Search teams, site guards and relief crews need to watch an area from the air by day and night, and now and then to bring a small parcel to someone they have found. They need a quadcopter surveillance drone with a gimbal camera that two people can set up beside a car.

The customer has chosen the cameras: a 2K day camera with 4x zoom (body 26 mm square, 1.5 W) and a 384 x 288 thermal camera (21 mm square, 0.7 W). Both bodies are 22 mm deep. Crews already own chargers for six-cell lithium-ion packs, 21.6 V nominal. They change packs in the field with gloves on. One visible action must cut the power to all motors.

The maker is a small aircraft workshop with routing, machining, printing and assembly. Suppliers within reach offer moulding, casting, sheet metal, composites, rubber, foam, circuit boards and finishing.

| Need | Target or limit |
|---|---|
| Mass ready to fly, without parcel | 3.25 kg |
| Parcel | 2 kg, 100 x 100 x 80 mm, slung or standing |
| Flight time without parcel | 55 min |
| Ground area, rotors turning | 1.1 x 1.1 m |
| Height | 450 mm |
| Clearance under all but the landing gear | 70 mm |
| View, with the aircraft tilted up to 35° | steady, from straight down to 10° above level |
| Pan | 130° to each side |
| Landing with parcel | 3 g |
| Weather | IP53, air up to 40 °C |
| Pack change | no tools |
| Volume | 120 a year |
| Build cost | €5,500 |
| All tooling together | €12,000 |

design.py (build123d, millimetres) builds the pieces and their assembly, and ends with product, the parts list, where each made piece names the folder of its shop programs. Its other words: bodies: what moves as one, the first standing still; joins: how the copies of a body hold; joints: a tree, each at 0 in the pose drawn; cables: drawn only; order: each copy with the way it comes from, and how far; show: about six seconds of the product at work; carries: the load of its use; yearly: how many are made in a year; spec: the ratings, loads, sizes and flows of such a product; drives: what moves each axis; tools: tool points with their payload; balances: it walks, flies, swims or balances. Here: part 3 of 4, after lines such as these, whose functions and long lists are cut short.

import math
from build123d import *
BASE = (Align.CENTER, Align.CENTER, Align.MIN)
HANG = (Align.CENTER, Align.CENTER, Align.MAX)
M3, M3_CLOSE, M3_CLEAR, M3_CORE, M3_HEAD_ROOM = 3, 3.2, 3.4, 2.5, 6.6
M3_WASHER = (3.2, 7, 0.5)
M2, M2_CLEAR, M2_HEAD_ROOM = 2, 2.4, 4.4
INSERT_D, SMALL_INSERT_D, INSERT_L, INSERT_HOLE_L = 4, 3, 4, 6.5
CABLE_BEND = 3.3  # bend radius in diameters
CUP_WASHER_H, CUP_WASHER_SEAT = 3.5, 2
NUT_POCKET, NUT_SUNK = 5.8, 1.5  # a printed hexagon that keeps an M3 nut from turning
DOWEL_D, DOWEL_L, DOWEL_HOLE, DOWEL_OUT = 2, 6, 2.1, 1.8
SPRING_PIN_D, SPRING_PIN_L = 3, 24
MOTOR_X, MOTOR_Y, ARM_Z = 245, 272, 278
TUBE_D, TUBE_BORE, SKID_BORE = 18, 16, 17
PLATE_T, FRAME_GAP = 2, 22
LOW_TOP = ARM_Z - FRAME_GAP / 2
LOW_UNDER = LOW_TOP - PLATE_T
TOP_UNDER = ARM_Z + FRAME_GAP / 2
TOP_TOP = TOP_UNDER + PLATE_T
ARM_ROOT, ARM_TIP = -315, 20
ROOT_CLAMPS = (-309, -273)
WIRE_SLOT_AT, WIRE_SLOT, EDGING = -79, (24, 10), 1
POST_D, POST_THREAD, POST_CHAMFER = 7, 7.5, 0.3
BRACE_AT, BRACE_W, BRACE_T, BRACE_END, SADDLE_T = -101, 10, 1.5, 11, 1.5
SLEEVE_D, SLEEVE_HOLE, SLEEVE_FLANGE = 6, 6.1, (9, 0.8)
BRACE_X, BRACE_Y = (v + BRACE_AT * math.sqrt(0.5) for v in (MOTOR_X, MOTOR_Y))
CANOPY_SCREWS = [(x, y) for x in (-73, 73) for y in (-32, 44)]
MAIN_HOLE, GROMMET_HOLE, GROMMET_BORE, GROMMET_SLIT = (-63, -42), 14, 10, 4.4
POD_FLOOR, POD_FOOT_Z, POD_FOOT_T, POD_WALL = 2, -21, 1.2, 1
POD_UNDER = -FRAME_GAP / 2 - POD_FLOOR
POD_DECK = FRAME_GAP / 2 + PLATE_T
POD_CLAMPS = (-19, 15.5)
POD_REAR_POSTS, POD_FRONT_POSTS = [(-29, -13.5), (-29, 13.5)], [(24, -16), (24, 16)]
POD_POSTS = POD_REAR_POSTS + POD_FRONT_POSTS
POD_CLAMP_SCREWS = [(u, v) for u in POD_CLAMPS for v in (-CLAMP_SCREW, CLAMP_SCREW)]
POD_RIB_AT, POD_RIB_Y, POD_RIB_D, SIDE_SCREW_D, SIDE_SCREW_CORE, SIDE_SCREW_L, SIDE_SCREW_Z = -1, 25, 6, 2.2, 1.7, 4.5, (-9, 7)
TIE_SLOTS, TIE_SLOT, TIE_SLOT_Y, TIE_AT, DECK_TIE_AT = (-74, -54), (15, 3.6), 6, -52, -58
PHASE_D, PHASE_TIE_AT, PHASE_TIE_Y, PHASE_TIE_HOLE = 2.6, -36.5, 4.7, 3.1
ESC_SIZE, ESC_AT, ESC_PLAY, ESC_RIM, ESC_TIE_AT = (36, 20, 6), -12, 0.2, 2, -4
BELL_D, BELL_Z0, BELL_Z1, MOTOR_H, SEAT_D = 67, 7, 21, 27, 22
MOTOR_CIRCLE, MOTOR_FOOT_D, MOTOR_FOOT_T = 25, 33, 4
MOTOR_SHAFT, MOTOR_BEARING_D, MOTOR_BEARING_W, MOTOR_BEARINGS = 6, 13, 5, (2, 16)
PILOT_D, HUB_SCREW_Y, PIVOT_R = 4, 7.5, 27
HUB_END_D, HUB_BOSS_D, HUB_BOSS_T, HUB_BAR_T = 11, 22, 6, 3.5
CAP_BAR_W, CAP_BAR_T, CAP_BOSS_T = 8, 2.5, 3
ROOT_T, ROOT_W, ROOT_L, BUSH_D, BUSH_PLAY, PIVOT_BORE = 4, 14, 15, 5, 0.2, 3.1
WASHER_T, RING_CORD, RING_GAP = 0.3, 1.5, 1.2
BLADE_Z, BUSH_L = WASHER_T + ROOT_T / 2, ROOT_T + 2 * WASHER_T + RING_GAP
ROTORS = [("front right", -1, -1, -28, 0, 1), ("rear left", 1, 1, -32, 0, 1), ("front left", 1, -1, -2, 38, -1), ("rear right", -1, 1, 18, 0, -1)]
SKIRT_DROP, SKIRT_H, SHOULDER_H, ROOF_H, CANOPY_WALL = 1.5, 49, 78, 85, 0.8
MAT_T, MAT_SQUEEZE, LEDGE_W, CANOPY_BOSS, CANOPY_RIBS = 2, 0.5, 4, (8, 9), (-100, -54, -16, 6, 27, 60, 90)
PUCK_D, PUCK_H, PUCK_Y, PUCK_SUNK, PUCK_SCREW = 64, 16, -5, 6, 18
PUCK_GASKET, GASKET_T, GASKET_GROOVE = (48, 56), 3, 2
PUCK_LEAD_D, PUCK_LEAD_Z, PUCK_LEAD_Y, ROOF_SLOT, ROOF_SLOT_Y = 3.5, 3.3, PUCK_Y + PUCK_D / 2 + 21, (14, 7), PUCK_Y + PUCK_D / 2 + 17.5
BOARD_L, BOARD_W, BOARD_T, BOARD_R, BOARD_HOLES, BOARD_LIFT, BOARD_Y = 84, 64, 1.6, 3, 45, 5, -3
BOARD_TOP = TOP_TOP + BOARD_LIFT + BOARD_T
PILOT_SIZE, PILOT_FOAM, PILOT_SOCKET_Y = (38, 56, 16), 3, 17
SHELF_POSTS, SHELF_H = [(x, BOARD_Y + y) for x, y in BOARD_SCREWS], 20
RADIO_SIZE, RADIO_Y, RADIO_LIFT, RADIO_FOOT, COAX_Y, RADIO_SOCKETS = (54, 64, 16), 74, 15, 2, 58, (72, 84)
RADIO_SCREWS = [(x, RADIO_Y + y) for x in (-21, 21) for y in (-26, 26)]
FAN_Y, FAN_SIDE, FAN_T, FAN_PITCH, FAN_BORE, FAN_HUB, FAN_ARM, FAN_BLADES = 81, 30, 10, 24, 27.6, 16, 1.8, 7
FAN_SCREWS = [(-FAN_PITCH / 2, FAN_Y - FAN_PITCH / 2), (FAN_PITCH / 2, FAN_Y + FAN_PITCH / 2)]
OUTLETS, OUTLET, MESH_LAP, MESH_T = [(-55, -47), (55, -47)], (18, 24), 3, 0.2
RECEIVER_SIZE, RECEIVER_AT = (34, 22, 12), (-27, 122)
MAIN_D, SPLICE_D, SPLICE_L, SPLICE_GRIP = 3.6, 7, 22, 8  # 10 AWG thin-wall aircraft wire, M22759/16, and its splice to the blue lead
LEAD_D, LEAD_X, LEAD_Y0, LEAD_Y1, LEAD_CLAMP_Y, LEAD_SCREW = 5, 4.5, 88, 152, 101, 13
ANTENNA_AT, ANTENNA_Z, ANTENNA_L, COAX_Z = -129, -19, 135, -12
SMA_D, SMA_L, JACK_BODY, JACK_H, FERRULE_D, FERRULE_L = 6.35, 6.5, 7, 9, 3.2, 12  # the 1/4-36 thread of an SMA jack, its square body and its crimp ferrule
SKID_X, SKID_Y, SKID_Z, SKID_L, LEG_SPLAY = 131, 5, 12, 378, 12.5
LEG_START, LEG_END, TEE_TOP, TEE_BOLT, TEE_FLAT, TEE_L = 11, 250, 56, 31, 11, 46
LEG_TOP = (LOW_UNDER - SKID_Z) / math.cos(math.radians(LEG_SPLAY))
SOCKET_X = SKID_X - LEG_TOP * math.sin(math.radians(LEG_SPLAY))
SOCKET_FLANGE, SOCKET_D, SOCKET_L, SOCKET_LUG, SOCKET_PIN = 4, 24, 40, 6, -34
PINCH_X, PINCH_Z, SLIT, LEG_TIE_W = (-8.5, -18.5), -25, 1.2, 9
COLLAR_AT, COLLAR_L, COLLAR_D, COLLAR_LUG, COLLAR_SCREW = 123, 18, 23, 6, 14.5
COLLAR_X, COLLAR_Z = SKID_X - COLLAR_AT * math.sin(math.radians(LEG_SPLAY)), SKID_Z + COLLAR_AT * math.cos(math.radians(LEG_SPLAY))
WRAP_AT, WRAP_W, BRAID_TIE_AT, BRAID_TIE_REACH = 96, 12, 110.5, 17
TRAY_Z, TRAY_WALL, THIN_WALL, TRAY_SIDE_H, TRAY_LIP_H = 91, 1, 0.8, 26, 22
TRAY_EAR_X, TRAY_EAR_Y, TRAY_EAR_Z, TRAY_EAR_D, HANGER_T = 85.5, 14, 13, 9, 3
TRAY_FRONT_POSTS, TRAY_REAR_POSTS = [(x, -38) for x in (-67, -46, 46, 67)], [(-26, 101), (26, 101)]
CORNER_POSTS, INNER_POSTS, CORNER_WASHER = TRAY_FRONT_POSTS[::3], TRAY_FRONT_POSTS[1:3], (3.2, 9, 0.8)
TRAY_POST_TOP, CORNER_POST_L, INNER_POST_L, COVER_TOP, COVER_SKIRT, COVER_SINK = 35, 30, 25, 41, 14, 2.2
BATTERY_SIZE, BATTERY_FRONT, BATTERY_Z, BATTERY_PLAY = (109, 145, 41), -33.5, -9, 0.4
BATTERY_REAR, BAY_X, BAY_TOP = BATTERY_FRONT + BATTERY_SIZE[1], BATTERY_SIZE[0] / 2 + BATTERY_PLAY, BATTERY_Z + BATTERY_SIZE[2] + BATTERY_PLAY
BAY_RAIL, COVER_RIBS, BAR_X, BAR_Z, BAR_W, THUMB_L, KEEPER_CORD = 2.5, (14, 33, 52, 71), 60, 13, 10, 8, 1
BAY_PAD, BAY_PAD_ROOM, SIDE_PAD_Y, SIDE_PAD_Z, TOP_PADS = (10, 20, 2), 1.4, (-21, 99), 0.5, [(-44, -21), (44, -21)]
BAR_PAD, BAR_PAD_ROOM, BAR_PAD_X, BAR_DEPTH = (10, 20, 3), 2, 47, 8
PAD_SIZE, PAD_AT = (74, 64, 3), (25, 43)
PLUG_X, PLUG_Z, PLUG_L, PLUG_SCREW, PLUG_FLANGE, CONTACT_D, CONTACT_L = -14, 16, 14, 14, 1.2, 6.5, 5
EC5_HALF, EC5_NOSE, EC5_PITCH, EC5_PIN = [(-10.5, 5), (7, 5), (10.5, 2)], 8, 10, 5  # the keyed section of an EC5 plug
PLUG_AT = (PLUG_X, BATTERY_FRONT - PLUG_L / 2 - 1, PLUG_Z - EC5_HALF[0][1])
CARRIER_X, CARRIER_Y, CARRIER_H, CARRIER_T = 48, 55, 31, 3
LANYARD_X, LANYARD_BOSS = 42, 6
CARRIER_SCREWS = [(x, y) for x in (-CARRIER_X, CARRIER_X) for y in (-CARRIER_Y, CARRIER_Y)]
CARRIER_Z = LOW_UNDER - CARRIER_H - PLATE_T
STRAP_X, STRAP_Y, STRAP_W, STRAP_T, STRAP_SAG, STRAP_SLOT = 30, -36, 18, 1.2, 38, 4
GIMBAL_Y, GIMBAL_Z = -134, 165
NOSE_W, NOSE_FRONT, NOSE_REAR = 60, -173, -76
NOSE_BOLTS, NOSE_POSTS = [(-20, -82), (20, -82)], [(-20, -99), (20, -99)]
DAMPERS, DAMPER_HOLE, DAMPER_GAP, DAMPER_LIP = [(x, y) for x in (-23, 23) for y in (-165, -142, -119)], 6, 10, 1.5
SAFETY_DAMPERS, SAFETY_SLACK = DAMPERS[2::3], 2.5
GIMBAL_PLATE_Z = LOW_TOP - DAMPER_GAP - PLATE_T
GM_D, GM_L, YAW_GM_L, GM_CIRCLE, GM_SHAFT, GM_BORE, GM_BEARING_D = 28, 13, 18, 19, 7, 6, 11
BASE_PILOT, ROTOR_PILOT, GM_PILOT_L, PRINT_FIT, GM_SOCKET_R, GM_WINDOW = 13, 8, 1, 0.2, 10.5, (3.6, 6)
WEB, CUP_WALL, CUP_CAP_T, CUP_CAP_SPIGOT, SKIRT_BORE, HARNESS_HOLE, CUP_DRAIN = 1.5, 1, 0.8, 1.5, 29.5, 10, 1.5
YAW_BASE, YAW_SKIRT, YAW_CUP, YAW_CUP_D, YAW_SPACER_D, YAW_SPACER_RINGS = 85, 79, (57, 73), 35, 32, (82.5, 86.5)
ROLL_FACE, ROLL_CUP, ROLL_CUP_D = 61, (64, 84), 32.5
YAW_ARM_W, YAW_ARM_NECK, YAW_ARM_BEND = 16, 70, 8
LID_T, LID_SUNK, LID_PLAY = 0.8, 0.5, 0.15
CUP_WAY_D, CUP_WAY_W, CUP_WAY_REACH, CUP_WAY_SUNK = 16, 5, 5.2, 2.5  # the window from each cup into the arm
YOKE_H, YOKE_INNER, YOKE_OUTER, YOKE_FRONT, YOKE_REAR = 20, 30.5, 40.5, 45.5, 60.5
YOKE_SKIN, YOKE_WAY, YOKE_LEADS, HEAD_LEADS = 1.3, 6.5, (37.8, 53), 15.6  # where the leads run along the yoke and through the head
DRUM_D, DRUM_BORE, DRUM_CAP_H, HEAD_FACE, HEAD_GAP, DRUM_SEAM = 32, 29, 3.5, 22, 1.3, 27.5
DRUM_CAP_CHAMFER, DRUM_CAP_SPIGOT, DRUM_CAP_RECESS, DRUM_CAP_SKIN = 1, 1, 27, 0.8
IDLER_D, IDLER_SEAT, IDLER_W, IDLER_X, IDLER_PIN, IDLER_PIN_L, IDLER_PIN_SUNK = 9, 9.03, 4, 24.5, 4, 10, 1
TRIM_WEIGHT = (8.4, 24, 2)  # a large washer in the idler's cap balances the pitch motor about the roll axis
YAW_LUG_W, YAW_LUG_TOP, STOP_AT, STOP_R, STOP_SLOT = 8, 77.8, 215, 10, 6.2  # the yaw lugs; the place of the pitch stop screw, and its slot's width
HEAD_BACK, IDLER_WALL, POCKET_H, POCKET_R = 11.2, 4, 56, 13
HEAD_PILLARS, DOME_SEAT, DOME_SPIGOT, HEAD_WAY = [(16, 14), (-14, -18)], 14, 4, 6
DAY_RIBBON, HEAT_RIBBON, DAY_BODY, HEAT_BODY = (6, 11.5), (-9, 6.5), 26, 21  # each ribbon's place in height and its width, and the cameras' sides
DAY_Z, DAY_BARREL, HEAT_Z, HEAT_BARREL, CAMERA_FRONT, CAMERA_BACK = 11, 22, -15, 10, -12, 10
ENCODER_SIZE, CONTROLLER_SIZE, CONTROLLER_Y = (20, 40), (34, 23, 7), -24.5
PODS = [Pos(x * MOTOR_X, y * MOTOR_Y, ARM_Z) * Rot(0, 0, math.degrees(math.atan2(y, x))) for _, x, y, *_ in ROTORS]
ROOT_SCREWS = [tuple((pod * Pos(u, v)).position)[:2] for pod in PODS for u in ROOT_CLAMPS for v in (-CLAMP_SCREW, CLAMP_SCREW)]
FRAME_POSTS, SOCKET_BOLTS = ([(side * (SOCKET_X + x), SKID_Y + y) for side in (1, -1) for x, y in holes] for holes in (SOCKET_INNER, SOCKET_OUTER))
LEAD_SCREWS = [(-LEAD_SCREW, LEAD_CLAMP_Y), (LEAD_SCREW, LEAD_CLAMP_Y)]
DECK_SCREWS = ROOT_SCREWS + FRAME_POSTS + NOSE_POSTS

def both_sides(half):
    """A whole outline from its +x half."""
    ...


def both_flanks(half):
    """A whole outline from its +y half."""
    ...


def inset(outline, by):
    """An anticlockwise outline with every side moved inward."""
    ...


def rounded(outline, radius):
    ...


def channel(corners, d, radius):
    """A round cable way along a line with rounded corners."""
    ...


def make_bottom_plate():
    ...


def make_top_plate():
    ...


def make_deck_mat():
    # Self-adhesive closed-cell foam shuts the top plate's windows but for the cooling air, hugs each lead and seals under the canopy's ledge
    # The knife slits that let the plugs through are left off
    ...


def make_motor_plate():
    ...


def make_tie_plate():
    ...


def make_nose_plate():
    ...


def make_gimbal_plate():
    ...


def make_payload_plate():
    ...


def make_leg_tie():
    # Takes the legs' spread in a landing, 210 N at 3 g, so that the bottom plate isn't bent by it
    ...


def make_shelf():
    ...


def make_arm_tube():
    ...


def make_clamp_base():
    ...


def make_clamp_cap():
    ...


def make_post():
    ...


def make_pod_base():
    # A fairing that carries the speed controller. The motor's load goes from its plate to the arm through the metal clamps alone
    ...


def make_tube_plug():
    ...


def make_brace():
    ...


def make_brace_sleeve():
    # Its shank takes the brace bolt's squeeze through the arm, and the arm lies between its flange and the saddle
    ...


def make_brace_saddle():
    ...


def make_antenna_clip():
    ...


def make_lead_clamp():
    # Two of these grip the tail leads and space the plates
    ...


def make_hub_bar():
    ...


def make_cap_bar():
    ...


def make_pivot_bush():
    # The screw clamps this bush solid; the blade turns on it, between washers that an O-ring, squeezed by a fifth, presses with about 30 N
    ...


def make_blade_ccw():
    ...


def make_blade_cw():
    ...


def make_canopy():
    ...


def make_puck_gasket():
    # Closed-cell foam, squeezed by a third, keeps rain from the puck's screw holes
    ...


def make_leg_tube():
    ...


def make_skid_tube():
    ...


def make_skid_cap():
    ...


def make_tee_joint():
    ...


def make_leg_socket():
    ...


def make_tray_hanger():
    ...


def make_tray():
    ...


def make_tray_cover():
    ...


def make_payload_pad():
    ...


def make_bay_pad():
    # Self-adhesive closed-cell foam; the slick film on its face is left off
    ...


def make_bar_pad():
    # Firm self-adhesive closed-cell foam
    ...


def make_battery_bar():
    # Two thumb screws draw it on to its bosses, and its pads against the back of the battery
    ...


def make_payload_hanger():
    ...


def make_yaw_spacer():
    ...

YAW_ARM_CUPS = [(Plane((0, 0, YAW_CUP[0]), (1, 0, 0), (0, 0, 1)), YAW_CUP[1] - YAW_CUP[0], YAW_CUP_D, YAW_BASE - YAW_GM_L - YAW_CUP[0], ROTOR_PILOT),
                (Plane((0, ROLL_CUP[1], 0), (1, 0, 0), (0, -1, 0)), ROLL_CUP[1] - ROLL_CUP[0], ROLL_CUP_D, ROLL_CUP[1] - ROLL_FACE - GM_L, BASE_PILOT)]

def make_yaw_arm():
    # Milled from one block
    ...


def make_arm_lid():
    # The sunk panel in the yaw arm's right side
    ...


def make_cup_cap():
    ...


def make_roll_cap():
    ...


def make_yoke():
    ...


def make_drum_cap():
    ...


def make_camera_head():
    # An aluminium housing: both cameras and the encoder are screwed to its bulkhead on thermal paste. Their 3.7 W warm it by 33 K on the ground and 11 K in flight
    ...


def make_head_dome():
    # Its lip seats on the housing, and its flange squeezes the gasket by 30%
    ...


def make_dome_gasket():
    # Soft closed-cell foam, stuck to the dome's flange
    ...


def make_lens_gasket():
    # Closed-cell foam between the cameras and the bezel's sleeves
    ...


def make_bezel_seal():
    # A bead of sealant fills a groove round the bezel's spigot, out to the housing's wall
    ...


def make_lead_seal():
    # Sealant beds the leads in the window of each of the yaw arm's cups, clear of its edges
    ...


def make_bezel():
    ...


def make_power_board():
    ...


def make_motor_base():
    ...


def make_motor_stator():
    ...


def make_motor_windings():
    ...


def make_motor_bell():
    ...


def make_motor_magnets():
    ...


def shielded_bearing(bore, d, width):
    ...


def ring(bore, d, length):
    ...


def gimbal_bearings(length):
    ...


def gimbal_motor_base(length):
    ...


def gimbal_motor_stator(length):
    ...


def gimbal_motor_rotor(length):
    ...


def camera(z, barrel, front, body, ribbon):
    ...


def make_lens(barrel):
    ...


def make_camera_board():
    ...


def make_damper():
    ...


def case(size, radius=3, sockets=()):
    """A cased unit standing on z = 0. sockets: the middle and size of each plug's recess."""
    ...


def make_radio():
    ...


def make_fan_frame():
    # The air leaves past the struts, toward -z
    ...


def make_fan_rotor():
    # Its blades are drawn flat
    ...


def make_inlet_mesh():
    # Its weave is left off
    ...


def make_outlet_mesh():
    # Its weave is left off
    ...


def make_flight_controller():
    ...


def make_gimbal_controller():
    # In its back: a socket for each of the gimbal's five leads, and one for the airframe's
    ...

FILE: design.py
def make_puck():
    r = PUCK_D / 2
    with BuildPart() as puck:
        with BuildSketch(Plane.XZ):
            with BuildLine():
                Polyline((0, PUCK_H), (0, 0), (r - 1, 0), (r, 1), (r, PUCK_SUNK + 1.5))
                Spline((r, PUCK_SUNK + 1.5), (r - 5, 11.8), (r - 16, 15), (0, PUCK_H), tangents=[(0, 1), (-1, 0)])
            make_face()
        revolve(axis=Axis.Z)
        with Locations(Plane((0, r - 6, PUCK_SUNK + PUCK_LEAD_Z), z_dir=(0, 1, 0))):  # cable boot
            Cylinder(3, 15, align=BASE)
        with Locations((0, 22, 12.8)):  # motor enable button
            Cylinder(2.2, 3, align=BASE, mode=Mode.SUBTRACT)
            Cylinder(1.6, 1.2, align=BASE)
        with Locations((0, -25, 11.5), (-7, -21, 12.5), (7, -21, 12.5)):  # lamp and buzzer holes
            Cylinder(0.9, 4, align=BASE, mode=Mode.SUBTRACT)
        with GridLocations(2 * PUCK_SCREW, 1, 2, 1):
            Cylinder(M3 / 2, 7, align=BASE, mode=Mode.SUBTRACT)
    return puck.part


def make_antenna():
    with BuildPart() as antenna:
        Cone(5.4, 6.6, ANTENNA_L, align=HANG)
        fillet(antenna.edges().group_by(Axis.Z)[0], 1.5)
        Cylinder(SMA_D / 2, SMA_L + 0.5, align=HANG, mode=Mode.SUBTRACT)
    return antenna.part


def make_antenna_jack():
    with BuildPart() as jack:
        Box(JACK_BODY, JACK_BODY, JACK_H, align=BASE)
        with Locations(Plane((0, 0, COAX_Z - ANTENNA_Z), z_dir=(-1, 0, 0))):
            Cylinder(FERRULE_D / 2, FERRULE_L, align=BASE)
        Cylinder(SMA_D / 2, SMA_L, align=HANG)
        with Locations((0, 0, -SMA_L)):
            Cylinder(2.3, 2, align=BASE, mode=Mode.SUBTRACT)
            Cylinder(0.45, 2, align=BASE)
    return jack.part


def make_tail_lead():
    with BuildPart() as lead:
        with Locations(Plane.XZ.offset(-LEAD_Y0)):
            Cylinder(LEAD_D / 2, LEAD_Y1 - LEAD_Y0, align=HANG)
    return lead.part


def make_splice():
    with BuildPart() as splice:
        with Locations(Plane.XZ.offset(-LEAD_Y0 - SPLICE_GRIP)):
            Cylinder(SPLICE_D / 2, SPLICE_L, align=BASE)
            Cylinder(MAIN_D / 2, SPLICE_L, align=BASE, mode=Mode.SUBTRACT)
            Cylinder(LEAD_D / 2, SPLICE_GRIP, align=BASE, mode=Mode.SUBTRACT)
    return splice.part


def ec5(length, shroud=0, nose=0):
    """The keyed body of an EC5 plug along +z, with a nose or with the shroud that takes one."""
    key = both_flanks(EC5_HALF)
    with BuildPart() as body:
        with BuildSketch():
            add(rounded(key, 1))
        extrude(amount=length)
        with BuildSketch(Plane.XY.offset(length if nose else shroud)):
            Polygon(*inset(key, 1.18 if nose else 1.2), align=None)
        extrude(amount=nose or -shroud, mode=Mode.ADD if nose else Mode.SUBTRACT)
        if shroud:  # its lead-in
            with BuildSketch():
                Polygon(*inset(key, 0.5), align=None)
            extrude(amount=1.5, taper=30, mode=Mode.SUBTRACT)
    return body.part


def make_battery():
    # The balance and charge port in its back has a rubber cap
    return case(BATTERY_SIZE, 2, sockets=[((0, BATTERY_SIZE[1] / 2, 33), (22, 3, 6))])


def make_battery_plug():
    # The pack's live contacts are sunk in this nose
    with BuildPart() as nose:
        with BuildSketch():
            Polygon(*inset(both_flanks(EC5_HALF), 1.18), align=None)
            with GridLocations(EC5_PITCH, 1, 2, 1):
                Circle(EC5_PIN / 2, mode=Mode.SUBTRACT)
        extrude(amount=EC5_NOSE)
    return nose.part


def make_battery_socket():
    with BuildPart() as socket:
        with BuildSketch():
            SlotCenterToCenter(2 * PLUG_SCREW, 8)
            with GridLocations(2 * PLUG_SCREW, 1, 2, 1):
                Circle(M3_CLEAR / 2, mode=Mode.SUBTRACT)
            Rectangle(-2 * EC5_HALF[0][0] - 7, 8, mode=Mode.SUBTRACT)
        extrude(amount=PLUG_FLANGE)
        with Locations(Plane.XZ.offset(PLUG_AT[1] - BATTERY_FRONT)), Locations((0, PLUG_Z - PLUG_AT[2])):
            add(ec5(PLUG_L, shroud=EC5_NOSE))
            with GridLocations(EC5_PITCH, 1, 2, 1), Locations((0, 0, PLUG_L)):
                add(make_socket_contact(), mode=Mode.SUBTRACT)
    return socket.part


def make_socket_contact():
    with BuildPart() as contact:
        Cylinder(EC5_PIN / 2, PLUG_L - 1.5, align=HANG)
        chamfer(contact.edges().group_by(Axis.Z)[0], 0.6)
        with Locations((0, 0, -3)):  # the collar by which it is moulded in
            Cylinder(CONTACT_D / 2, 1.5)
        Cylinder(CONTACT_D / 2, CONTACT_L, align=BASE)
        Cylinder(MAIN_D / 2, CONTACT_L, align=BASE, mode=Mode.SUBTRACT)
    return contact.part

def make_contact_sleeve():
    with BuildPart() as sleeve:
        Cylinder(CONTACT_D / 2 + 0.4, CONTACT_L + 1, align=BASE)
        Cylinder(CONTACT_D / 2, CONTACT_L, align=BASE, mode=Mode.SUBTRACT)
        Cylinder(MAIN_D / 2, CONTACT_L + 1, align=BASE, mode=Mode.SUBTRACT)
    return sleeve.part


def make_thumb_screw():
    # Its knurl is left off
    with BuildPart() as screw:
        Cylinder(3, 3, align=BASE)
        with Locations((0, 0, 3)):
            Cylinder(6, 3, align=BASE)
        chamfer(screw.edges().group_by(Axis.Z)[-1], 0.5)
        Cylinder(M3 / 2, THUMB_L, align=HANG)
    return screw.part


def make_payload_strap():
    with BuildPart() as strap:
        for grow, mode in ((STRAP_T, Mode.ADD), (0, Mode.SUBTRACT)):
            x, top = STRAP_X - STRAP_SLOT / 2 + grow, PLATE_T + grow
            with BuildSketch(Plane.XZ):
                with BuildLine():
                    Polyline((-x, -2), (-x, top), (x, top), (x, -2))
                    Spline((x, -2), (x - 10, -26 - grow / 2), (0, -STRAP_SAG - grow), (10 - x, -26 - grow / 2), (-x, -2), tangents=[(0, -1), (0, 1)])
                make_face()
            extrude(amount=STRAP_W / 2, both=True, mode=mode)
        Box(2 * STRAP_X - STRAP_SLOT + STRAP_T, STRAP_W, STRAP_T, align=HANG)  # its first turn lies tight round the plate
    return strap.part


def make_rear_strap():
    # With no parcel on board it is wound tight round the plate
    with BuildPart() as strap:
        with BuildSketch(Plane.XZ):
            with Locations((0, PLATE_T / 2)):
                RectangleRounded(2 * STRAP_X - STRAP_SLOT + 2 * STRAP_T, PLATE_T + 2 * STRAP_T, STRAP_T)
                Rectangle(2 * STRAP_X - STRAP_SLOT, PLATE_T, mode=Mode.SUBTRACT)
        extrude(amount=STRAP_W / 2, both=True)
    return strap.part


def arm_tie(width, head_z):
    """A cable tie round the arm and the rib of its tie plate."""
    rib, r = TIE_SLOT_Y - TIE_SLOT[1] / 2, TUBE_D / 2
    with BuildPart() as tie:
        for grow, mode in ((1, Mode.ADD), (0, Mode.SUBTRACT)):
            with BuildSketch(Plane.YZ):
                Circle(r + grow)
                Polygon(*both_sides([((r + grow) * 0.94, (r + grow) * 0.34), (rib + grow, POD_DECK + PLATE_T + grow)]), align=None)
            extrude(amount=width / 2, both=True, mode=mode)
        with Locations((0, 0, head_z)):
            Box(width + 2.4, width + 2.8, 4.6)
    return tie.part


def tie_loop(half, head):
    """A 2.5 cable tie drawn tight round an outline in the yz plane, given by its +y half. head: the y and z of its head."""
    with BuildPart() as tie:
        with Locations((0, *head)):
            Box(4.6, 4.6, 3.6)
        for grow, mode in ((1, Mode.ADD), (0, Mode.SUBTRACT)):
            with BuildSketch(Plane.YZ):
                Polygon(*inset(both_sides(half), -grow), align=None)
            extrude(amount=1.25 if grow else 3, both=True, mode=mode)
    return tie.part


def make_phase_tie():
    # Holds the phase leads down on the tie plate, 2.4 under the bell's rim
    y = PHASE_TIE_Y - 0.5
    return tie_loop([(y, 0), (y, PLATE_T + PHASE_D - 1), (y - 1, PLATE_T + PHASE_D)], (PHASE_TIE_Y + 2, -1.8))


def make_controller_tie():
    y = ESC_SIZE[1] / 2
    rim = y + ESC_PLAY + POD_WALL
    return tie_loop([(y, -ESC_SIZE[2]), (rim, -ESC_RIM), (rim, POD_FLOOR)], (rim + 2.6, POD_FLOOR + 0.8))


def make_safety_tie():
    # A slack loop through a rear damper and round both plates' edges catches the gimbal if it tears out
    half, low = (NOSE_W / 2 + 1.5 - abs(DAMPERS[0][0])) / 2, -DAMPER_GAP - 2 * (PLATE_T + DAMPER_LIP) - SAFETY_SLACK
    return tie_loop([(half, low), (half, 0)], (0, low - 2))


def make_braid_tie():
    r, bundle = TUBE_D / 2, 6.5
    with BuildPart() as tie:
        for grow, mode in ((1, Mode.ADD), (0, Mode.SUBTRACT)):
            with BuildSketch():
                Circle(r + grow)
                with Locations((0, BRAID_TIE_REACH)):
                    Circle(bundle + grow)
                Polygon(*both_sides([((r + grow) * 0.97, (r + grow) * 0.22), ((bundle + grow) * 0.97, BRAID_TIE_REACH + (bundle + grow) * 0.22)]), align=None)
            extrude(amount=1.25, both=True, mode=mode)
        with Locations((-bundle - 0.3, BRAID_TIE_REACH + 1)):
            Box(3.6, 4.6, 4.6, align=(Align.MAX, Align.CENTER, Align.CENTER))
    return tie.part


def make_grommet():
    with BuildPart() as grommet:
        with Locations((0, 0, -1), (0, 0, PLATE_T + 1)):
            Cylinder(GROMMET_HOLE / 2 + 2, 2)
        fillet(grommet.edges().filter_by(GeomType.CIRCLE), 0.8)
        Cylinder(GROMMET_HOLE / 2, PLATE_T, align=BASE)
        Cylinder(GROMMET_BORE / 2, 12, mode=Mode.SUBTRACT)
        Box(GROMMET_HOLE, 0.2, 12, align=(Align.MIN, Align.CENTER, Align.CENTER), mode=Mode.SUBTRACT)
    return grommet.part


def make_slot_edging():
    with BuildPart() as edging:
        with BuildSketch(Plane.YZ):
            Circle(TUBE_D / 2 + 0.6)
            Circle(TUBE_BORE / 2 - 0.6, mode=Mode.SUBTRACT)
        extrude(amount=WIRE_SLOT[0], both=True)
        with BuildSketch():
            SlotOverall(*[v + 2 * EDGING for v in WIRE_SLOT])
            SlotOverall(*[v - 2 * EDGING for v in WIRE_SLOT], mode=Mode.SUBTRACT)
        extrude(amount=-TUBE_D, mode=Mode.INTERSECT)
        with Locations((-WIRE_SLOT_AT, 0)):
            add(make_arm_tube(), mode=Mode.SUBTRACT)
    return edging.part


def make_roof_seal():
    with BuildPart() as seal:
        with BuildSketch():
            SlotOverall(*ROOF_SLOT, rotation=90)
        extrude(amount=-CANOPY_WALL)
        with BuildSketch(Plane.XY.offset(-CANOPY_WALL)):
            SlotOverall(*[v + 4 for v in ROOF_SLOT], rotation=90)
        extrude(amount=-2, taper=25)
        y = PUCK_LEAD_Y - ROOF_SLOT_Y
        add(channel([(0, y - 20, PUCK_LEAD_Z), (0, y, PUCK_LEAD_Z), (0, y, -20)], PUCK_LEAD_D, CABLE_BEND * PUCK_LEAD_D), mode=Mode.SUBTRACT)
    return seal.part


# ---------------------------------------------------------------- bought: fasteners


def button_screw(length):
    """ISO 7380 M3."""
    with BuildPart() as screw:
        with BuildSketch(Plane.XZ):
            with BuildLine():
                Polyline((1.2, 1.65), (0, 1.65), (0, -length), (1.15, -length), (M3 / 2, 0.36 - length), (M3 / 2, 0), (2.85, 0), (2.85, 0.25))
                RadiusArc((1.2, 1.65), (2.85, 0.25), 3)
            make_face()
        revolve(axis=Axis.Z)
        with BuildSketch(Plane.XY.offset(1.65)):
            RegularPolygon(1, 6, major_radius=False)
        extrude(amount=-1.04, mode=Mode.SUBTRACT)
    return screw.part


def cap_screw(d, length):
    """ISO 4762."""
    head, key = {M2: (3.8, 1.5), M3: (5.5, 2.5)}[d]
    with BuildPart() as screw:
        Cylinder(head / 2, d, align=BASE)
        Cylinder(d / 2, length, align=HANG)
        chamfer(screw.edges().group_by(Axis.Z)[0], 0.12 * d)
        with BuildSketch(Plane.XY.offset(d)):
            RegularPolygon(key / 2, 6, major_radius=False)
        extrude(amount=-0.55 * d, mode=Mode.SUBTRACT)
    return screw.part


def nut(locking):
    """ISO 10511 or ISO 4032, M3."""
    with BuildPart() as part:
        with BuildSketch():
            RegularPolygon(2.75, 6, major_radius=False)
        extrude(amount=2.4)
        if locking:
            with Locations((0, 0, 2.4)):
                Cone(2.6, 2.2, 1.6, align=BASE)
        Cylinder(M3 / 2, 10, mode=Mode.SUBTRACT)
    return part.part


def make_cup_washer():
    with BuildPart() as washer:
        Cylinder(POST_D / 2 + 0.5, CUP_WASHER_H, align=BASE)
        chamfer(washer.edges().group_by(Axis.Z)[-1], 0.6)
        Cylinder(1.6, CUP_WASHER_H, align=BASE, mode=Mode.SUBTRACT)
        with Locations((0, 0, CUP_WASHER_SEAT)):
            Cylinder(3, CUP_WASHER_H, align=BASE, mode=Mode.SUBTRACT)
    return washer.part


def o_ring(bore, cord):
    with BuildPart() as part:
        Torus((bore + cord) / 2, cord / 2)
    return part.part


def make_tapping_screw():
    with BuildPart() as screw:
        Cylinder(2.1, 1.8, align=BASE)
        fillet(screw.edges().group_by(Axis.Z)[-1], 0.8)
        with Locations((0, 0, 1.8)), PolarLocations(0, 2, angular_range=180):
            Box(2, 0.5, 1, align=HANG, mode=Mode.SUBTRACT)
        Cylinder(SIDE_SCREW_D / 2, SIDE_SCREW_L, align=HANG)
        chamfer(screw.edges().group_by(Axis.Z)[0], 0.8)
    return screw.part


def make_dowel():
    with BuildPart() as pin:
        Cylinder(DOWEL_D / 2, DOWEL_L, align=BASE)
        chamfer(pin.edges().filter_by(GeomType.CIRCLE), 0.2)
    return pin.part


def make_spring_pin():
    with BuildPart() as pin:
        Cylinder(SPRING_PIN_D / 2, SPRING_PIN_L)
        chamfer(pin.edges().filter_by(GeomType.CIRCLE), 0.3)
        Cylinder(SPRING_PIN_D / 2 - 0.6, SPRING_PIN_L, mode=Mode.SUBTRACT)
        with Locations((0, -SPRING_PIN_D / 2)):
            Box(0.36, SPRING_PIN_D, SPRING_PIN_L, mode=Mode.SUBTRACT)
    return pin.part


def make_insert(d=INSERT_D, thread=M3):
    with BuildPart() as insert:
        Cylinder(d / 2, INSERT_L, align=HANG)
        Cylinder(thread / 2, INSERT_L, align=HANG, mode=Mode.SUBTRACT)
    return insert.part


def make_lead_bush():
    # Lines the hole through which the leads reach the camera board
    with BuildPart() as bush:
        Cylinder(HEAD_WAY / 2 + 0.5, 0.5, align=BASE)
        Cylinder(HEAD_WAY / 2, HEAD_BACK - CAMERA_BACK, align=HANG)
        Cylinder(HEAD_WAY / 2 - 0.5, 10, mode=Mode.SUBTRACT)
    return bush.part


def make_vent_disc():
    with BuildPart() as disc:
        Cylinder(3.5, 0.3, align=BASE)
    return disc.part


def make_idler_pin():
    with BuildPart() as pin:
        Cylinder(IDLER_PIN / 2 - 0.01, IDLER_PIN_L, align=BASE)
        Cylinder(M3 / 2, INSERT_L, align=HANG)
        with Locations((0, 0, IDLER_PIN_L)):
            Cylinder(3.5, 3, align=BASE)
        with BuildSketch(Plane.XY.offset(IDLER_PIN_L + 3)):
            RegularPolygon(1, 6, major_radius=False)
        extrude(amount=-2, mode=Mode.SUBTRACT)
    return pin.part


# ---------------------------------------------------------------- places

UNDER = Rot(180, 0, 0)
MOTORS = [pod * Pos(0, 0, POD_DECK) for pod in PODS]
BELLS = [Pos(x * MOTOR_X, y * MOTOR_Y, ARM_Z + POD_DECK) * Rot(0, 0, angle) for _, x, y, angle, *_ in ROTORS]
HUBS = [bell * Pos(0, 0, MOTOR_H) for bell in BELLS]
PIVOTS = [hub * Rot(0, 0, turn) * Pos(PIVOT_R, 0, HUB_BOSS_T) * Rot(0, 0, rotor[4]) for hub, rotor in zip(HUBS, ROTORS) for turn in (0, 180)]
REAR_PODS = [pod for pod, rotor in zip(PODS, ROTORS) if rotor[2] > 0]
SIDES = [Pos(0, SKID_Y) * Rot(0, 0, turn) for turn in (0, 180)]
LEGS = [side * Pos(SKID_X, 0, SKID_Z) * Rot(0, -LEG_SPLAY, 0) for side in SIDES]
TRAY = Pos(0, 0, TRAY_Z)
TRAY_EARS = [side * Pos(TRAY_EAR_X, y, TRAY_Z + TRAY_EAR_Z) * Rot(0, 90, 0) for side in SIDES for y in (-TRAY_EAR_Y, TRAY_EAR_Y)]
PLUG = TRAY * Pos(*PLUG_AT)
PLUG_FACE = TRAY * Pos(PLUG_X, BATTERY_FRONT, PLUG_Z) * Rot(90, 0, 0)
CONTACTS = [PLUG_FACE * Pos(x, 0, PLUG_L) for x in (-EC5_PITCH / 2, EC5_PITCH / 2)]
BAR = TRAY * Pos(0, BATTERY_REAR + BAR_PAD_ROOM, BAR_Z) * Rot(-90, 0, 0)
BAY_PADS = ([TRAY * Pos(BATTERY_SIZE[0] / 2 + BAY_PAD_ROOM, y, SIDE_PAD_Z) * Rot(0, -90, 0) for y in SIDE_PAD_Y]
            + [TRAY * Pos(x, y, BATTERY_Z + BATTERY_SIZE[2] + BAY_PAD_ROOM) * UNDER for x, y in TOP_PADS])
THUMBS = [BAR * Pos(x, 0) for x in (-BAR_X, BAR_X)]
PINCHES = [Pos(side * (SOCKET_X + x), SKID_Y, LOW_UNDER + PINCH_Z) * Rot(90, 0, 0) for side in (1, -1) for x in PINCH_X]
COLLAR_PINCHES = [leg * Pos(COLLAR_SCREW, 0, COLLAR_AT) * Rot(turn, 0, 0) for leg, turn in zip(LEGS, (90, -90))]
GIMBAL = Pos(0, GIMBAL_Y, GIMBAL_Z)
YAW_MOTOR = GIMBAL * Plane((0, 0, YAW_BASE), (0, -1, 0), (0, 0, -1)).location
ROLL_MOTOR = GIMBAL * Plane((0, ROLL_FACE + GM_L, 0), (0, 0, -1), (0, -1, 0)).location
PITCH_MOTOR = GIMBAL * Plane((HEAD_FACE + GM_L, 0, 0), (0, -1, 0), (-1, 0, 0)).location
GIMBAL_MOTORS = [YAW_MOTOR, ROLL_MOTOR, PITCH_MOTOR]
GIMBAL_ROTORS = [YAW_MOTOR, ROLL_MOTOR * Rot(0, 0, -90), PITCH_MOTOR]
GIMBAL_LENGTHS = [YAW_GM_L, GM_L, GM_L]
GIMBAL_HOLES = [Rot(0, 0, turn) * Pos(GM_CIRCLE / 2, 0) for turn in (0, 120, 240)]
IDLER_SIDE = GIMBAL * Plane.YZ.offset(-HEAD_FACE).location
SAFETY_TIES = [Pos(math.copysign((NOSE_W / 2 + 1.5 + abs(x)) / 2, x), y, LOW_TOP + PLATE_T + DAMPER_LIP) * Rot(0, 0, 90) for x, y in SAFETY_DAMPERS]
BOARD = Pos(0, BOARD_Y, TOP_TOP + BOARD_LIFT) * Rot(0, 0, 90)
SHELF_Z = BOARD_TOP + SHELF_H
FAN_TOP = TOP_TOP + MESH_T + FAN_T
FAN = Pos(0, FAN_Y, FAN_TOP) * Rot(0, 0, -90) * UNDER
PUCK_Z = TOP_TOP + ROOF_H - PUCK_SUNK


def at(points, z, turn=Rot(0, 0, 0)):
    return [Pos(x, y, z) * turn for x, y in points]


if __name__ == "__main__":
    screw = {length: button_screw(length) for length in (6, 8, 10, 12, 14, 16, 18, 25, 30)}
    small_screw, tapping_screw, lock_nut, plain_nut, insert = cap_screw(M2, 4), make_tapping_screw(), nut(True), nut(False), make_insert()
    post, clamp_base, clamp_cap, lead_clamp, tail_lead = make_post(), make_clamp_base(), make_clamp_cap(), make_lead_clamp(), make_tail_lead()
    hub_bar, cap_bar, encoder, small_bearing = make_hub_bar(), make_cap_bar(), ring(GM_BEARING_D + 2, 22, 0.8), shielded_bearing(GM_SHAFT + 0.04, GM_BEARING_D, 3)
    upright, inverted = Rot(90, 90, 0), Rot(-90, 90, 0)
    hub_seats = [hub * Pos(0, y, HUB_BOSS_T) for hub in HUBS for y in (-HUB_SCREW_Y, HUB_SCREW_Y)]
    deck_seats = [pod * p for pod in PODS for p in at(POD_REAR_POSTS, POD_DECK + PLATE_T) + at(POD_FRONT_POSTS, POD_DECK)]

    def copies(piece, places):
        return [place * piece for place in places]

    assembly = Compound(children=[
        Pos(0, 0, LOW_UNDER) * make_bottom_plate(),  # Bottom plate-1
        Pos(0, 0, TOP_UNDER) * make_top_plate(),  # Top plate-1
        *copies(post, at(FRAME_POSTS, LOW_TOP)),  # Frame post
        *copies(make_arm_tube(), PODS),  # Arm tube
        *copies(make_slot_edging(), [pod * Pos(WIRE_SLOT_AT, 0) for pod in PODS]),  # Slot edging
        Pos(*MAIN_HOLE, LOW_UNDER) * make_grommet(),  # Grommet-1
        *copies(clamp_base, [pod * Pos(u, 0) * inverted for clamps in (ROOT_CLAMPS, POD_CLAMPS) for pod in PODS for u in clamps]),  # Clamp base
        *copies(make_dowel(), [pod * Pos(u, 0, -FRAME_GAP / 2 - DOWEL_OUT) for clamps in (ROOT_CLAMPS, POD_CLAMPS[:1]) for pod in PODS for u in clamps]),  # Clamp dowel
        *copies(clamp_cap, [pod * Pos(u, 0) * upright for clamps in (ROOT_CLAMPS, POD_CLAMPS) for pod in PODS for u in clamps]),  # Clamp cap
        *copies(screw[18], at(ROOT_SCREWS, LOW_UNDER, UNDER)),  # Root clamp screw, thread lock
        *copies(screw[6], at(DECK_SCREWS, TOP_TOP)),  # Top plate screw, thread lock
        *copies(make_pod_base(), PODS),  # Pod base
        *copies(tapping_screw, [pod * Pos(POD_RIB_AT, 0, z) * Rot(turn, 0, 0) * Pos(0, 0, POD_RIB_Y + POD_RIB_D / 2 - 1) for pod in PODS for turn in (90, -90) for z in SIDE_SCREW_Z]),  # Pod side screw
        *copies(screw[16], [pod * p for pod in PODS for p in at(POD_CLAMP_SCREWS, -FRAME_GAP / 2, UNDER)]),  # Pod clamp screw, thread lock
        *copies(screw[6], [pod * p for pod in PODS for p in at(POD_CLAMP_SCREWS, POD_DECK)]),  # Motor plate screw, thread lock
        *copies(make_tube_plug(), [pod * Pos(ARM_TIP, 0) for pod in PODS]),  # Tube plug
        *copies(post, [pod * p for pod in PODS for p in at(POD_REAR_POSTS, -FRAME_GAP / 2)] + [pod * Pos(*POD_FRONT_POSTS[1], -FRAME_GAP / 2) for pod in PODS[:2]]),  # Pod post blue
        *copies(post, [pod * Pos(*POD_FRONT_POSTS[0], -FRAME_GAP / 2) for pod in PODS[:2]]),  # Pod post black
        *copies(post, [pod * p for pod in PODS[2:] for p in at(POD_FRONT_POSTS, -FRAME_GAP / 2)]),  # Pod post orange
        *copies(make_motor_plate(), [pod * Pos(0, 0, FRAME_GAP / 2) for pod in PODS]),  # Motor plate
        *copies(make_tie_plate(), MOTORS),  # Tie plate
        *copies(make_cup_washer(), deck_seats),  # Deck washer
        *copies(screw[10], [seat * Pos(0, 0, CUP_WASHER_SEAT) for seat in deck_seats]),  # Deck screw, thread lock
        *copies(screw[6], [pod * p for pod in PODS for p in at(POD_POSTS, POD_UNDER, UNDER)]),  # Pod screw, thread lock
        *copies(arm_tie(3.6, -TUBE_D / 2 - 2.6), [pod * Pos(TIE_AT, 0) for pod in PODS]),  # Cable tie
        *copies(arm_tie(2.5, POD_DECK + PLATE_T + 2.6), [pod * Pos(DECK_TIE_AT, 0) for pod in PODS]),  # Deck tie
        *copies(make_phase_tie(), [motor * Pos(PHASE_TIE_AT, 0) for motor in MOTORS]),  # Phase tie
        *copies(case(ESC_SIZE, 1, sockets=[((-ESC_SIZE[0] / 2, 0, ESC_SIZE[2] / 2), (4, ESC_SIZE[1] - 2.6, 3.4))]), [pod * Pos(ESC_AT, 0, POD_UNDER) * UNDER for pod in PODS]),  # Speed controller
        *copies(make_controller_tie(), [pod * Pos(ESC_TIE_AT, 0, POD_UNDER) for pod in PODS]),  # Controller tie
        *copies(make_motor_base(), MOTORS),  # Motor base
        *copies(make_motor_stator(), MOTORS),  # Motor stator
        *copies(make_motor_windings(), MOTORS),  # Motor windings
        *copies(shielded_bearing(MOTOR_SHAFT + 0.04, MOTOR_BEARING_D, MOTOR_BEARING_W), [motor * Pos(0, 0, z) for motor in MOTORS for z in MOTOR_BEARINGS]),  # Motor bearing
        *copies(make_motor_bell(), BELLS),  # Motor rotor bell
        *copies(make_motor_magnets(), BELLS),  # Motor magnets
        *copies(ring(MOTOR_SHAFT, 8, 0.7), [bell * Pos(0, 0, MOTOR_BEARINGS[0] - 0.7) for bell in BELLS]),  # Motor circlip
        *copies(screw[6], [motor * Rot(0, 0, turn) * Pos(MOTOR_CIRCLE / 2, 0, -PLATE_T) * UNDER for motor in MOTORS for turn in (45, 135, 225, 315)]),  # Motor screw, thread lock
        *copies(hub_bar, HUBS[:2]),  # Hub bar black
        *copies(hub_bar, HUBS[2:]),  # Hub bar red
        *copies(ring(*M3_WASHER), hub_seats),  # Hub washer
        *copies(cap_screw(M3, 10), [seat * Pos(0, 0, M3_WASHER[2]) for seat in hub_seats]),  # Hub screw, thread lock
        *copies(make_pivot_bush(), PIVOTS),  # Pivot bush
        *copies(ring(BUSH_D + 0.3, 10, WASHER_T), [pivot * Pos(0, 0, z) for z in (0, WASHER_T + ROOT_T) for pivot in PIVOTS]),  # Friction washer
        *copies(o_ring(BUSH_D, RING_CORD), [pivot * Pos(0, 0, BUSH_L - RING_GAP / 2) for pivot in PIVOTS]),  # Friction ring
        *copies(make_blade_ccw(), [pivot * Pos(0, 0, BLADE_Z) for pivot in PIVOTS[:4]]),  # Propeller blade CCW
        *copies(make_blade_cw(), [pivot * Pos(0, 0, BLADE_Z) for pivot in PIVOTS[4:]]),  # Propeller blade CW
        *copies(cap_bar, [hub * Pos(0, 0, HUB_BOSS_T + BUSH_L) for hub in HUBS[:2]]),  # Cap bar black
        *copies(cap_bar, [hub * Pos(0, 0, HUB_BOSS_T + BUSH_L) for hub in HUBS[2:]]),  # Cap bar red
        *copies(screw[12], [pivot * Pos(0, 0, BUSH_L + CAP_BOSS_T) for pivot in PIVOTS]),  # Pivot screw, thread lock
        *copies(make_brace_saddle(), [pod * Pos(BRACE_AT, 0) for pod in PODS]),  # Brace saddle
        *copies(make_brace(), at([(-BRACE_X, 0), (BRACE_X, 0)], ARM_Z - TUBE_D / 2 - SADDLE_T - BRACE_T, Rot(0, 0, 90))),  # Brace
        *copies(make_brace_sleeve(), [pod * Pos(BRACE_AT, 0, TUBE_D / 2) for pod in PODS]),  # Brace sleeve
        *copies(screw[25], [pod * Pos(BRACE_AT, 0, TUBE_D / 2 + SLEEVE_FLANGE[1]) for pod in PODS]),  # Brace bolt, thread lock
        *copies(plain_nut, [pod * Pos(BRACE_AT, 0, -TUBE_D / 2 - SADDLE_T - BRACE_T) * UNDER for pod in PODS]),  # Brace nut
        *copies(make_antenna_clip(), [pod * Pos(ANTENNA_AT, 0) for pod in REAR_PODS]),  # Antenna clip
        *copies(make_antenna_jack(), [pod * Pos(ANTENNA_AT, 0, ANTENNA_Z) for pod in REAR_PODS]),  # Antenna jack
        *copies(make_antenna(), [pod * Pos(ANTENNA_AT, 0, ANTENNA_Z) for pod in REAR_PODS]),  # Antenna
        Pos(0, 0, TOP_TOP) * make_deck_mat(),  # Deck mat-1
        *copies(make_outlet_mesh(), at(OUTLETS, TOP_TOP + MAT_T)),  # Outlet mesh
        Pos(0, FAN_Y, TOP_TOP) * make_inlet_mesh(),  # Inlet mesh-1
        FAN * make_fan_frame(),  # Fan frame-1
        FAN * make_fan_rotor(),  # Fan rotor-1
        *copies(screw[16], at(FAN_SCREWS, TOP_UNDER, UNDER)),  # Fan screw, thread lock
        *copies(plain_nut, at(FAN_SCREWS, FAN_TOP)),  # Fan nut
        *copies(ring(3.2, 6, BOARD_LIFT), at(SHELF_POSTS, TOP_TOP)),  # Board spacer
        BOARD * make_power_board(),  # Power board-1
        *copies(screw[14], at(SHELF_POSTS, TOP_UNDER, UNDER)),  # Board screw, thread lock
        *copies(lead_clamp, [Pos(0, LEAD_CLAMP_Y, ARM_Z) * Rot(turn, 0, 0) for turn in (0, 180)]),  # Lead clamp
        *copies(screw[30], at(LEAD_SCREWS, TOP_TOP)),  # Lead clamp screw, thread lock
        *copies(plain_nut, at(LEAD_SCREWS, LOW_UNDER, UNDER)),  # Lead clamp nut
        Pos(-LEAD_X, 0, ARM_Z) * tail_lead,  # Blue lead-1
        Pos(LEAD_X, 0, ARM_Z) * tail_lead,  # Green lead-1
        Pos(-LEAD_X, 0, ARM_Z) * make_splice(),  # Splice-1
        Pos(0, LEAD_Y1, ARM_Z) * Rot(-90, 0, 0) * ec5(12, nose=EC5_NOSE),  # Arming socket-1
        Pos(0, LEAD_Y1 + 12, ARM_Z) * Rot(-90, 0, 0) * ec5(22, shroud=EC5_NOSE),  # Arming plug-1
        Pos(*RECEIVER_AT, LOW_TOP) * case(RECEIVER_SIZE, sockets=[((RECEIVER_SIZE[0] / 2, 0, 6), (2, 8, 4))]),  # Receiver-1
        Pos(0, BOARD_Y, SHELF_Z + PLATE_T) * case((PILOT_SIZE[0] - 4, PILOT_SIZE[1] - 4, PILOT_FOAM)),  # Damping foam-1
        Pos(0, BOARD_Y, SHELF_Z + PLATE_T + PILOT_FOAM) * make_flight_controller(),  # Flight controller-1
        *copies(ring(M3, 6, SHELF_H), at(SHELF_POSTS, BOARD_TOP)),  # Shelf spacer
        Pos(0, BOARD_Y, SHELF_Z) * make_shelf(),  # Shelf-1
        *copies(screw[6], at(SHELF_POSTS, SHELF_Z + PLATE_T)),  # Shelf screw, thread lock
        *copies(ring(M3, 6, RADIO_LIFT), at(RADIO_SCREWS, TOP_TOP)),  # Radio spacer
        Pos(0, RADIO_Y, TOP_TOP + RADIO_LIFT) * make_radio(),  # Radio-1
        *copies(screw[6], at(RADIO_SCREWS, TOP_UNDER, UNDER) + at(RADIO_SCREWS, TOP_TOP + RADIO_LIFT + RADIO_FOOT)),  # Radio screw, thread lock
        Pos(0, 0, TOP_TOP) * make_canopy(),  # Canopy-1
        *copies(insert, at(CANOPY_SCREWS, TOP_TOP, UNDER)),  # Canopy insert
        *copies(screw[6], at(CANOPY_SCREWS, TOP_UNDER, UNDER)),  # Canopy screw, thread lock
        Pos(0, PUCK_Y, PUCK_Z) * make_puck(),  # GNSS puck-1
        Pos(0, PUCK_Y, PUCK_Z - GASKET_GROOVE) * make_puck_gasket(),  # Puck gasket-1
        Pos(0, ROOF_SLOT_Y, TOP_TOP + ROOF_H) * make_roof_seal(),  # Roof seal-1
        *copies(screw[8], at([(-PUCK_SCREW, PUCK_Y), (PUCK_SCREW, PUCK_Y)], PUCK_Z - PLATE_T, UNDER)),  # Puck screw, nylon patch
        *copies(make_leg_socket(), [side * Pos(SOCKET_X, 0, LOW_UNDER) for side in SIDES]),  # Leg socket
        *copies(ring(*M3_WASHER), at(FRAME_POSTS + SOCKET_BOLTS, LOW_UNDER - SOCKET_FLANGE, UNDER)),  # Socket washer
        *copies(screw[12], at(FRAME_POSTS + SOCKET_BOLTS, LOW_UNDER - SOCKET_FLANGE - M3_WASHER[2], UNDER)),  # Socket screw, thread lock
        *copies(lock_nut, at(SOCKET_BOLTS, LOW_TOP)),  # Socket nut
        *copies(make_leg_tube(), LEGS),  # Leg tube
        *copies(make_spring_pin(), [leg * Pos(0, 0, z) * Rot(90, 0, 0) for z in (LEG_TOP + SOCKET_PIN, COLLAR_AT) for leg in LEGS]),  # Leg pin
        Pos(0, SKID_Y - SOCKET_LUG, LOW_UNDER + PINCH_Z) * Rot(90, 0, 0) * make_leg_tie(),  # Leg tie-1
        *copies(screw[18], [pinch * Pos(0, 0, SOCKET_LUG + PLATE_T) for pinch in PINCHES]),  # Leg pinch screw
        *copies(lock_nut, [pinch * Pos(0, 0, NUT_SUNK - SOCKET_LUG) * UNDER for pinch in PINCHES]),  # Leg pinch nut
        *copies(make_tee_joint(), LEGS),  # Tee joint
        *copies(screw[25], [leg * Pos(TEE_FLAT, 0, TEE_BOLT) * Rot(0, 90, 0) for leg in LEGS]),  # Tee bolt, thread lock
        *copies(plain_nut, [leg * Pos(-TEE_FLAT, 0, TEE_BOLT) * Rot(0, -90, 0) for leg in LEGS]),  # Tee nut
        *copies(make_skid_tube(), [leg * Rot(90, 0, 0) for leg in LEGS]),  # Skid tube
        *copies(make_skid_cap(), [Pos(x, SKID_Y, SKID_Z) * Rot(turn, 0, 0) * Pos(0, 0, SKID_L / 2) for turn in (90, -90) for x in (SKID_X, -SKID_X)]),  # Skid cap
        *copies(ring(TUBE_D, TUBE_D + 1.6, WRAP_W), [leg * Pos(0, 0, WRAP_AT) for leg in LEGS]),  # Leg wrap
        LEGS[1] * Pos(0, 0, BRAID_TIE_AT) * make_braid_tie(),  # Braid tie-1
        *copies(make_tray_hanger(), [side * Pos(COLLAR_X, 0, COLLAR_Z) for side in SIDES]),  # Tray hanger
        *copies(screw[14], [pinch * Pos(0, 0, COLLAR_LUG - NUT_SUNK) for pinch in COLLAR_PINCHES]),  # Collar screw
        *copies(lock_nut, [pinch * Pos(0, 0, NUT_SUNK - COLLAR_LUG) * UNDER for pinch in COLLAR_PINCHES]),  # Collar nut
        TRAY * make_tray(),  # Tray-1

        *copies(insert, TRAY_EARS + [PLUG * Pos(x, 0) for x in (-PLUG_SCREW, PLUG_SCREW)] + at(TRAY_REAR_POSTS, TRAY_Z + COVER_TOP - TRAY_WALL) + [thumb * Pos(0, 0, -KEEPER_CORD) for thumb in THUMBS]),  # Tray insert
        *copies(screw[8], [ear * Pos(0, 0, HANGER_T) for ear in TRAY_EARS]),  # Hanger screw, thread lock
        *copies(ring(*CORNER_WASHER), at(CORNER_POSTS, TRAY_Z + TRAY_POST_TOP - CORNER_POST_L, UNDER)),  # Corner washer
        *copies(ring(M3, 6, CORNER_POST_L), at(CORNER_POSTS, TRAY_Z + TRAY_POST_TOP - CORNER_POST_L)),  # Tray corner spacer
        *copies(ring(M3, 6, INNER_POST_L), at(INNER_POSTS, TRAY_Z + TRAY_POST_TOP - INNER_POST_L)),  # Tray spacer
        *copies(screw[10], at(CORNER_POSTS, TRAY_Z, UNDER)),  # Tray screw, thread lock
        *copies(screw[16], at(INNER_POSTS, TRAY_Z, UNDER)),  # Sill screw, thread lock
        *copies(make_bay_pad(), BAY_PADS),  # Bay pad
        TRAY * Pos(0, (BATTERY_FRONT + BATTERY_REAR) / 2, BATTERY_Z) * make_battery(),  # Battery-1
        BAR * make_battery_bar(),  # Battery bar-1
        *copies(make_bar_pad(), [BAR * Pos(x, 0) * UNDER for x in (-BAR_PAD_X, BAR_PAD_X)]),  # Bar pad
        *copies(make_thumb_screw(), [thumb * Pos(0, 0, PLATE_T) for thumb in THUMBS]),  # Thumb screw
        *copies(o_ring(M3, KEEPER_CORD), [thumb * Pos(0, 0, -KEEPER_CORD / 2) for thumb in THUMBS]),  # Keeper ring
        PLUG * make_battery_socket(),  # Battery socket-1
        *copies(make_socket_contact(), CONTACTS),  # Socket contact
        *copies(make_contact_sleeve(), CONTACTS),  # Contact sleeve
        *copies(screw[6], [PLUG * Pos(x, 0, PLUG_FLANGE) for x in (-PLUG_SCREW, PLUG_SCREW)]),  # Battery socket screw, thread lock
        PLUG_FACE * make_battery_plug(),  # Battery plug-1
        TRAY * Pos(0, 0, COVER_TOP) * make_tray_cover(),  # Tray cover-1
        *copies(screw[8], at(TRAY_FRONT_POSTS, TRAY_Z + COVER_TOP - COVER_SINK)),  # Cover screw, nylon patch
        *copies(screw[6], at(TRAY_REAR_POSTS, TRAY_Z + COVER_TOP)),  # Cover rear screw, nylon patch
        TRAY * Pos(*PAD_AT, COVER_TOP) * make_payload_pad(),  # Payload pad-1
        *copies(make_payload_hanger(), at([(0, -CARRIER_Y), (0, CARRIER_Y)], CARRIER_Z + PLATE_T)),  # Payload hanger
        *copies(tapping_screw, at([(x, -CARRIER_Y - LANYARD_BOSS / 2) for x in (-LANYARD_X, LANYARD_X)], CARRIER_Z + PLATE_T + LANYARD_BOSS / 2, Rot(90, 0, 0))),  # Lanyard screw
        Pos(0, 0, CARRIER_Z) * make_payload_plate(),  # Payload plate-1
        *copies(insert, at(CARRIER_SCREWS, LOW_UNDER) + at(CARRIER_SCREWS, CARRIER_Z + PLATE_T, UNDER)),  # Carrier insert
        *copies(screw[6], at(CARRIER_SCREWS, LOW_TOP) + at(CARRIER_SCREWS, CARRIER_Z, UNDER)),  # Carrier screw, thread lock
        Pos(0, STRAP_Y, CARRIER_Z) * make_payload_strap(),  # Payload strap-1
        Pos(0, -STRAP_Y, CARRIER_Z) * make_rear_strap(),  # Rear strap-1
        Pos(0, 0, LOW_TOP) * make_nose_plate(),  # Nose plate-1
        *copies(ring(M3, 6, FRAME_GAP - PLATE_T), at(NOSE_POSTS, LOW_TOP + PLATE_T)),  # Nose spacer
        *copies(screw[10], at(NOSE_POSTS + NOSE_BOLTS, LOW_UNDER, UNDER)),  # Nose screw, thread lock
        *copies(lock_nut, at(NOSE_BOLTS, LOW_TOP + PLATE_T)),  # Nose nut
        *copies(make_damper(), at(DAMPERS, LOW_TOP - DAMPER_GAP / 2)),  # Damper
        *copies(make_safety_tie(), SAFETY_TIES),  # Safety tie
        Pos(0, GIMBAL_Y, GIMBAL_PLATE_Z) * make_gimbal_plate(),  # Gimbal plate-1
        Pos(0, GIMBAL_Y + CONTROLLER_Y, GIMBAL_PLATE_Z + PLATE_T) * make_gimbal_controller(),  # Gimbal controller-1
        GIMBAL * Pos(0, 0, YAW_BASE) * make_yaw_spacer(),  # Yaw spacer-1
        *copies(cap_screw(M2, 10), [YAW_MOTOR * hole * Pos(0, 0, GIMBAL_Z + YAW_BASE - GIMBAL_PLATE_Z - PLATE_T) * UNDER for hole in GIMBAL_HOLES]),  # Yaw screw, thread lock
        YAW_MOTOR * gimbal_motor_base(YAW_GM_L),  # Yaw motor base-1
        YAW_MOTOR * gimbal_motor_stator(YAW_GM_L),  # Yaw motor stator-1
        YAW_MOTOR * Pos(0, 0, 3.6) * encoder,  # Yaw encoder-1
        *copies(small_bearing, [YAW_MOTOR * Pos(0, 0, z) for z in gimbal_bearings(YAW_GM_L)]),  # Yaw motor bearing
        YAW_MOTOR * gimbal_motor_rotor(YAW_GM_L),  # Yaw motor rotor-1
        *copies(gimbal_motor_base(GM_L), GIMBAL_MOTORS[1:]),  # Gimbal motor base
        *copies(gimbal_motor_stator(GM_L), GIMBAL_MOTORS[1:]),  # Gimbal motor stator
        *copies(encoder, [motor * Pos(0, 0, 3.6) for motor in GIMBAL_MOTORS[1:]]),  # Gimbal encoder
        *copies(small_bearing, [motor * Pos(0, 0, z) for motor in GIMBAL_MOTORS[1:] for z in gimbal_bearings(GM_L)]),  # Gimbal motor bearing
        *copies(gimbal_motor_rotor(GM_L), GIMBAL_ROTORS[1:]),  # Gimbal motor rotor
        *copies(small_screw, [motor * hole * Pos(0, 0, -WEB) * UNDER for motor in GIMBAL_MOTORS[1:] for hole in GIMBAL_HOLES]),  # Gimbal base screw, thread lock
        *copies(small_screw, [rotor * hole * Pos(0, 0, length + WEB) for rotor, length in zip(GIMBAL_ROTORS, GIMBAL_LENGTHS) for hole in GIMBAL_HOLES]),  # Gimbal link screw, thread lock
        GIMBAL * make_yaw_arm(),  # Yaw arm-1
        GIMBAL * Plane.YZ.offset(LID_SUNK - YAW_ARM_W / 2).location * make_arm_lid(),  # Arm lid-1
        GIMBAL * YAW_ARM_CUPS[0][0].location * make_cup_cap(),  # Cup cap-1
        GIMBAL * YAW_ARM_CUPS[1][0].location * make_roll_cap(),  # Roll cap-1
        *copies(make_lead_seal(), [GIMBAL * end.location * Pos(0, d / 2 - CUP_WALL, CUP_WAY_SUNK + CUP_WAY_W / 2) for end, _, d, _, _ in YAW_ARM_CUPS]),  # Lead seal
        GIMBAL * make_yoke(),  # Yoke-1
        *copies(make_drum_cap(), [GIMBAL * Rot(0, turn, 0) * Pos(0, 0, YOKE_OUTER) for turn in (90, -90)]),  # Drum cap
        GIMBAL * Rot(0, -90, 0) * Pos(0, 0, YOKE_OUTER + DRUM_CAP_H - DRUM_CAP_SKIN) * UNDER * ring(*TRIM_WEIGHT),  # Trim weight-1
        GIMBAL * Rot(0, -90, 0) * Pos(0, 0, IDLER_X) * ring(5.8, IDLER_D, IDLER_W),  # Idler bearing outer-1
        GIMBAL * Rot(0, -90, 0) * Pos(0, 0, IDLER_X) * ring(IDLER_PIN, 5.6, IDLER_W),  # Idler bearing inner-1
        GIMBAL * Rot(0, -90, 0) * Pos(0, 0, HEAD_FACE - IDLER_PIN_SUNK) * make_idler_pin(),  # Idler pin, thread lock-1
        *copies(make_insert(SMALL_INSERT_D, M2), [GIMBAL * Pos(x, CAMERA_BACK - PRINT_FIT, z) * Rot(-90, 0, 0) for x, z in HEAD_PILLARS]),  # Head insert
        IDLER_SIDE * Rot(0, 0, STOP_AT) * Pos(STOP_R, 0) * UNDER * cap_screw(M3, 5),  # Stop screw, thread lock-1
        *copies(make_vent_disc(), [IDLER_SIDE * Rot(0, 0, 180) * hole * Pos(0, 0, IDLER_WALL) for hole in GIMBAL_HOLES]),  # Vent disc
        GIMBAL * make_camera_head(),  # Camera head-1
        GIMBAL * Pos(HEAD_LEADS, HEAD_BACK) * Rot(-90, 0, 0) * make_lead_bush(),  # Lead bush-1
        GIMBAL * make_bezel(),  # Bezel-1
        GIMBAL * make_bezel_seal(),  # Bezel seal-1
        GIMBAL * make_head_dome(),  # Head dome-1
        GIMBAL * Pos(0, HEAD_BACK) * Rot(-90, 0, 0) * make_dome_gasket(),  # Dome gasket-1
        *copies(cap_screw(M2, 8), [GIMBAL * Pos(x, DOME_SEAT, z) * Rot(-90, 0, 0) for x, z in HEAD_PILLARS]),  # Dome screw, nylon patch
        GIMBAL * Pos(0, CAMERA_FRONT) * Rot(90, 0, 0) * make_lens_gasket(),  # Lens gasket-1
        GIMBAL * camera(DAY_Z, DAY_BARREL, -22, DAY_BODY, DAY_RIBBON),  # Day camera-1
        GIMBAL * Pos(0, -20, DAY_Z) * Rot(90, 0, 0) * make_lens(DAY_BARREL),  # Day lens-1
        GIMBAL * camera(HEAT_Z, HEAT_BARREL, -23, HEAT_BODY, HEAT_RIBBON),  # Thermal camera-1
        GIMBAL * Pos(0, -21, HEAT_Z) * Rot(90, 0, 0) * make_lens(HEAT_BARREL),  # Thermal lens-1
        GIMBAL * make_camera_board(),  # Camera board-1
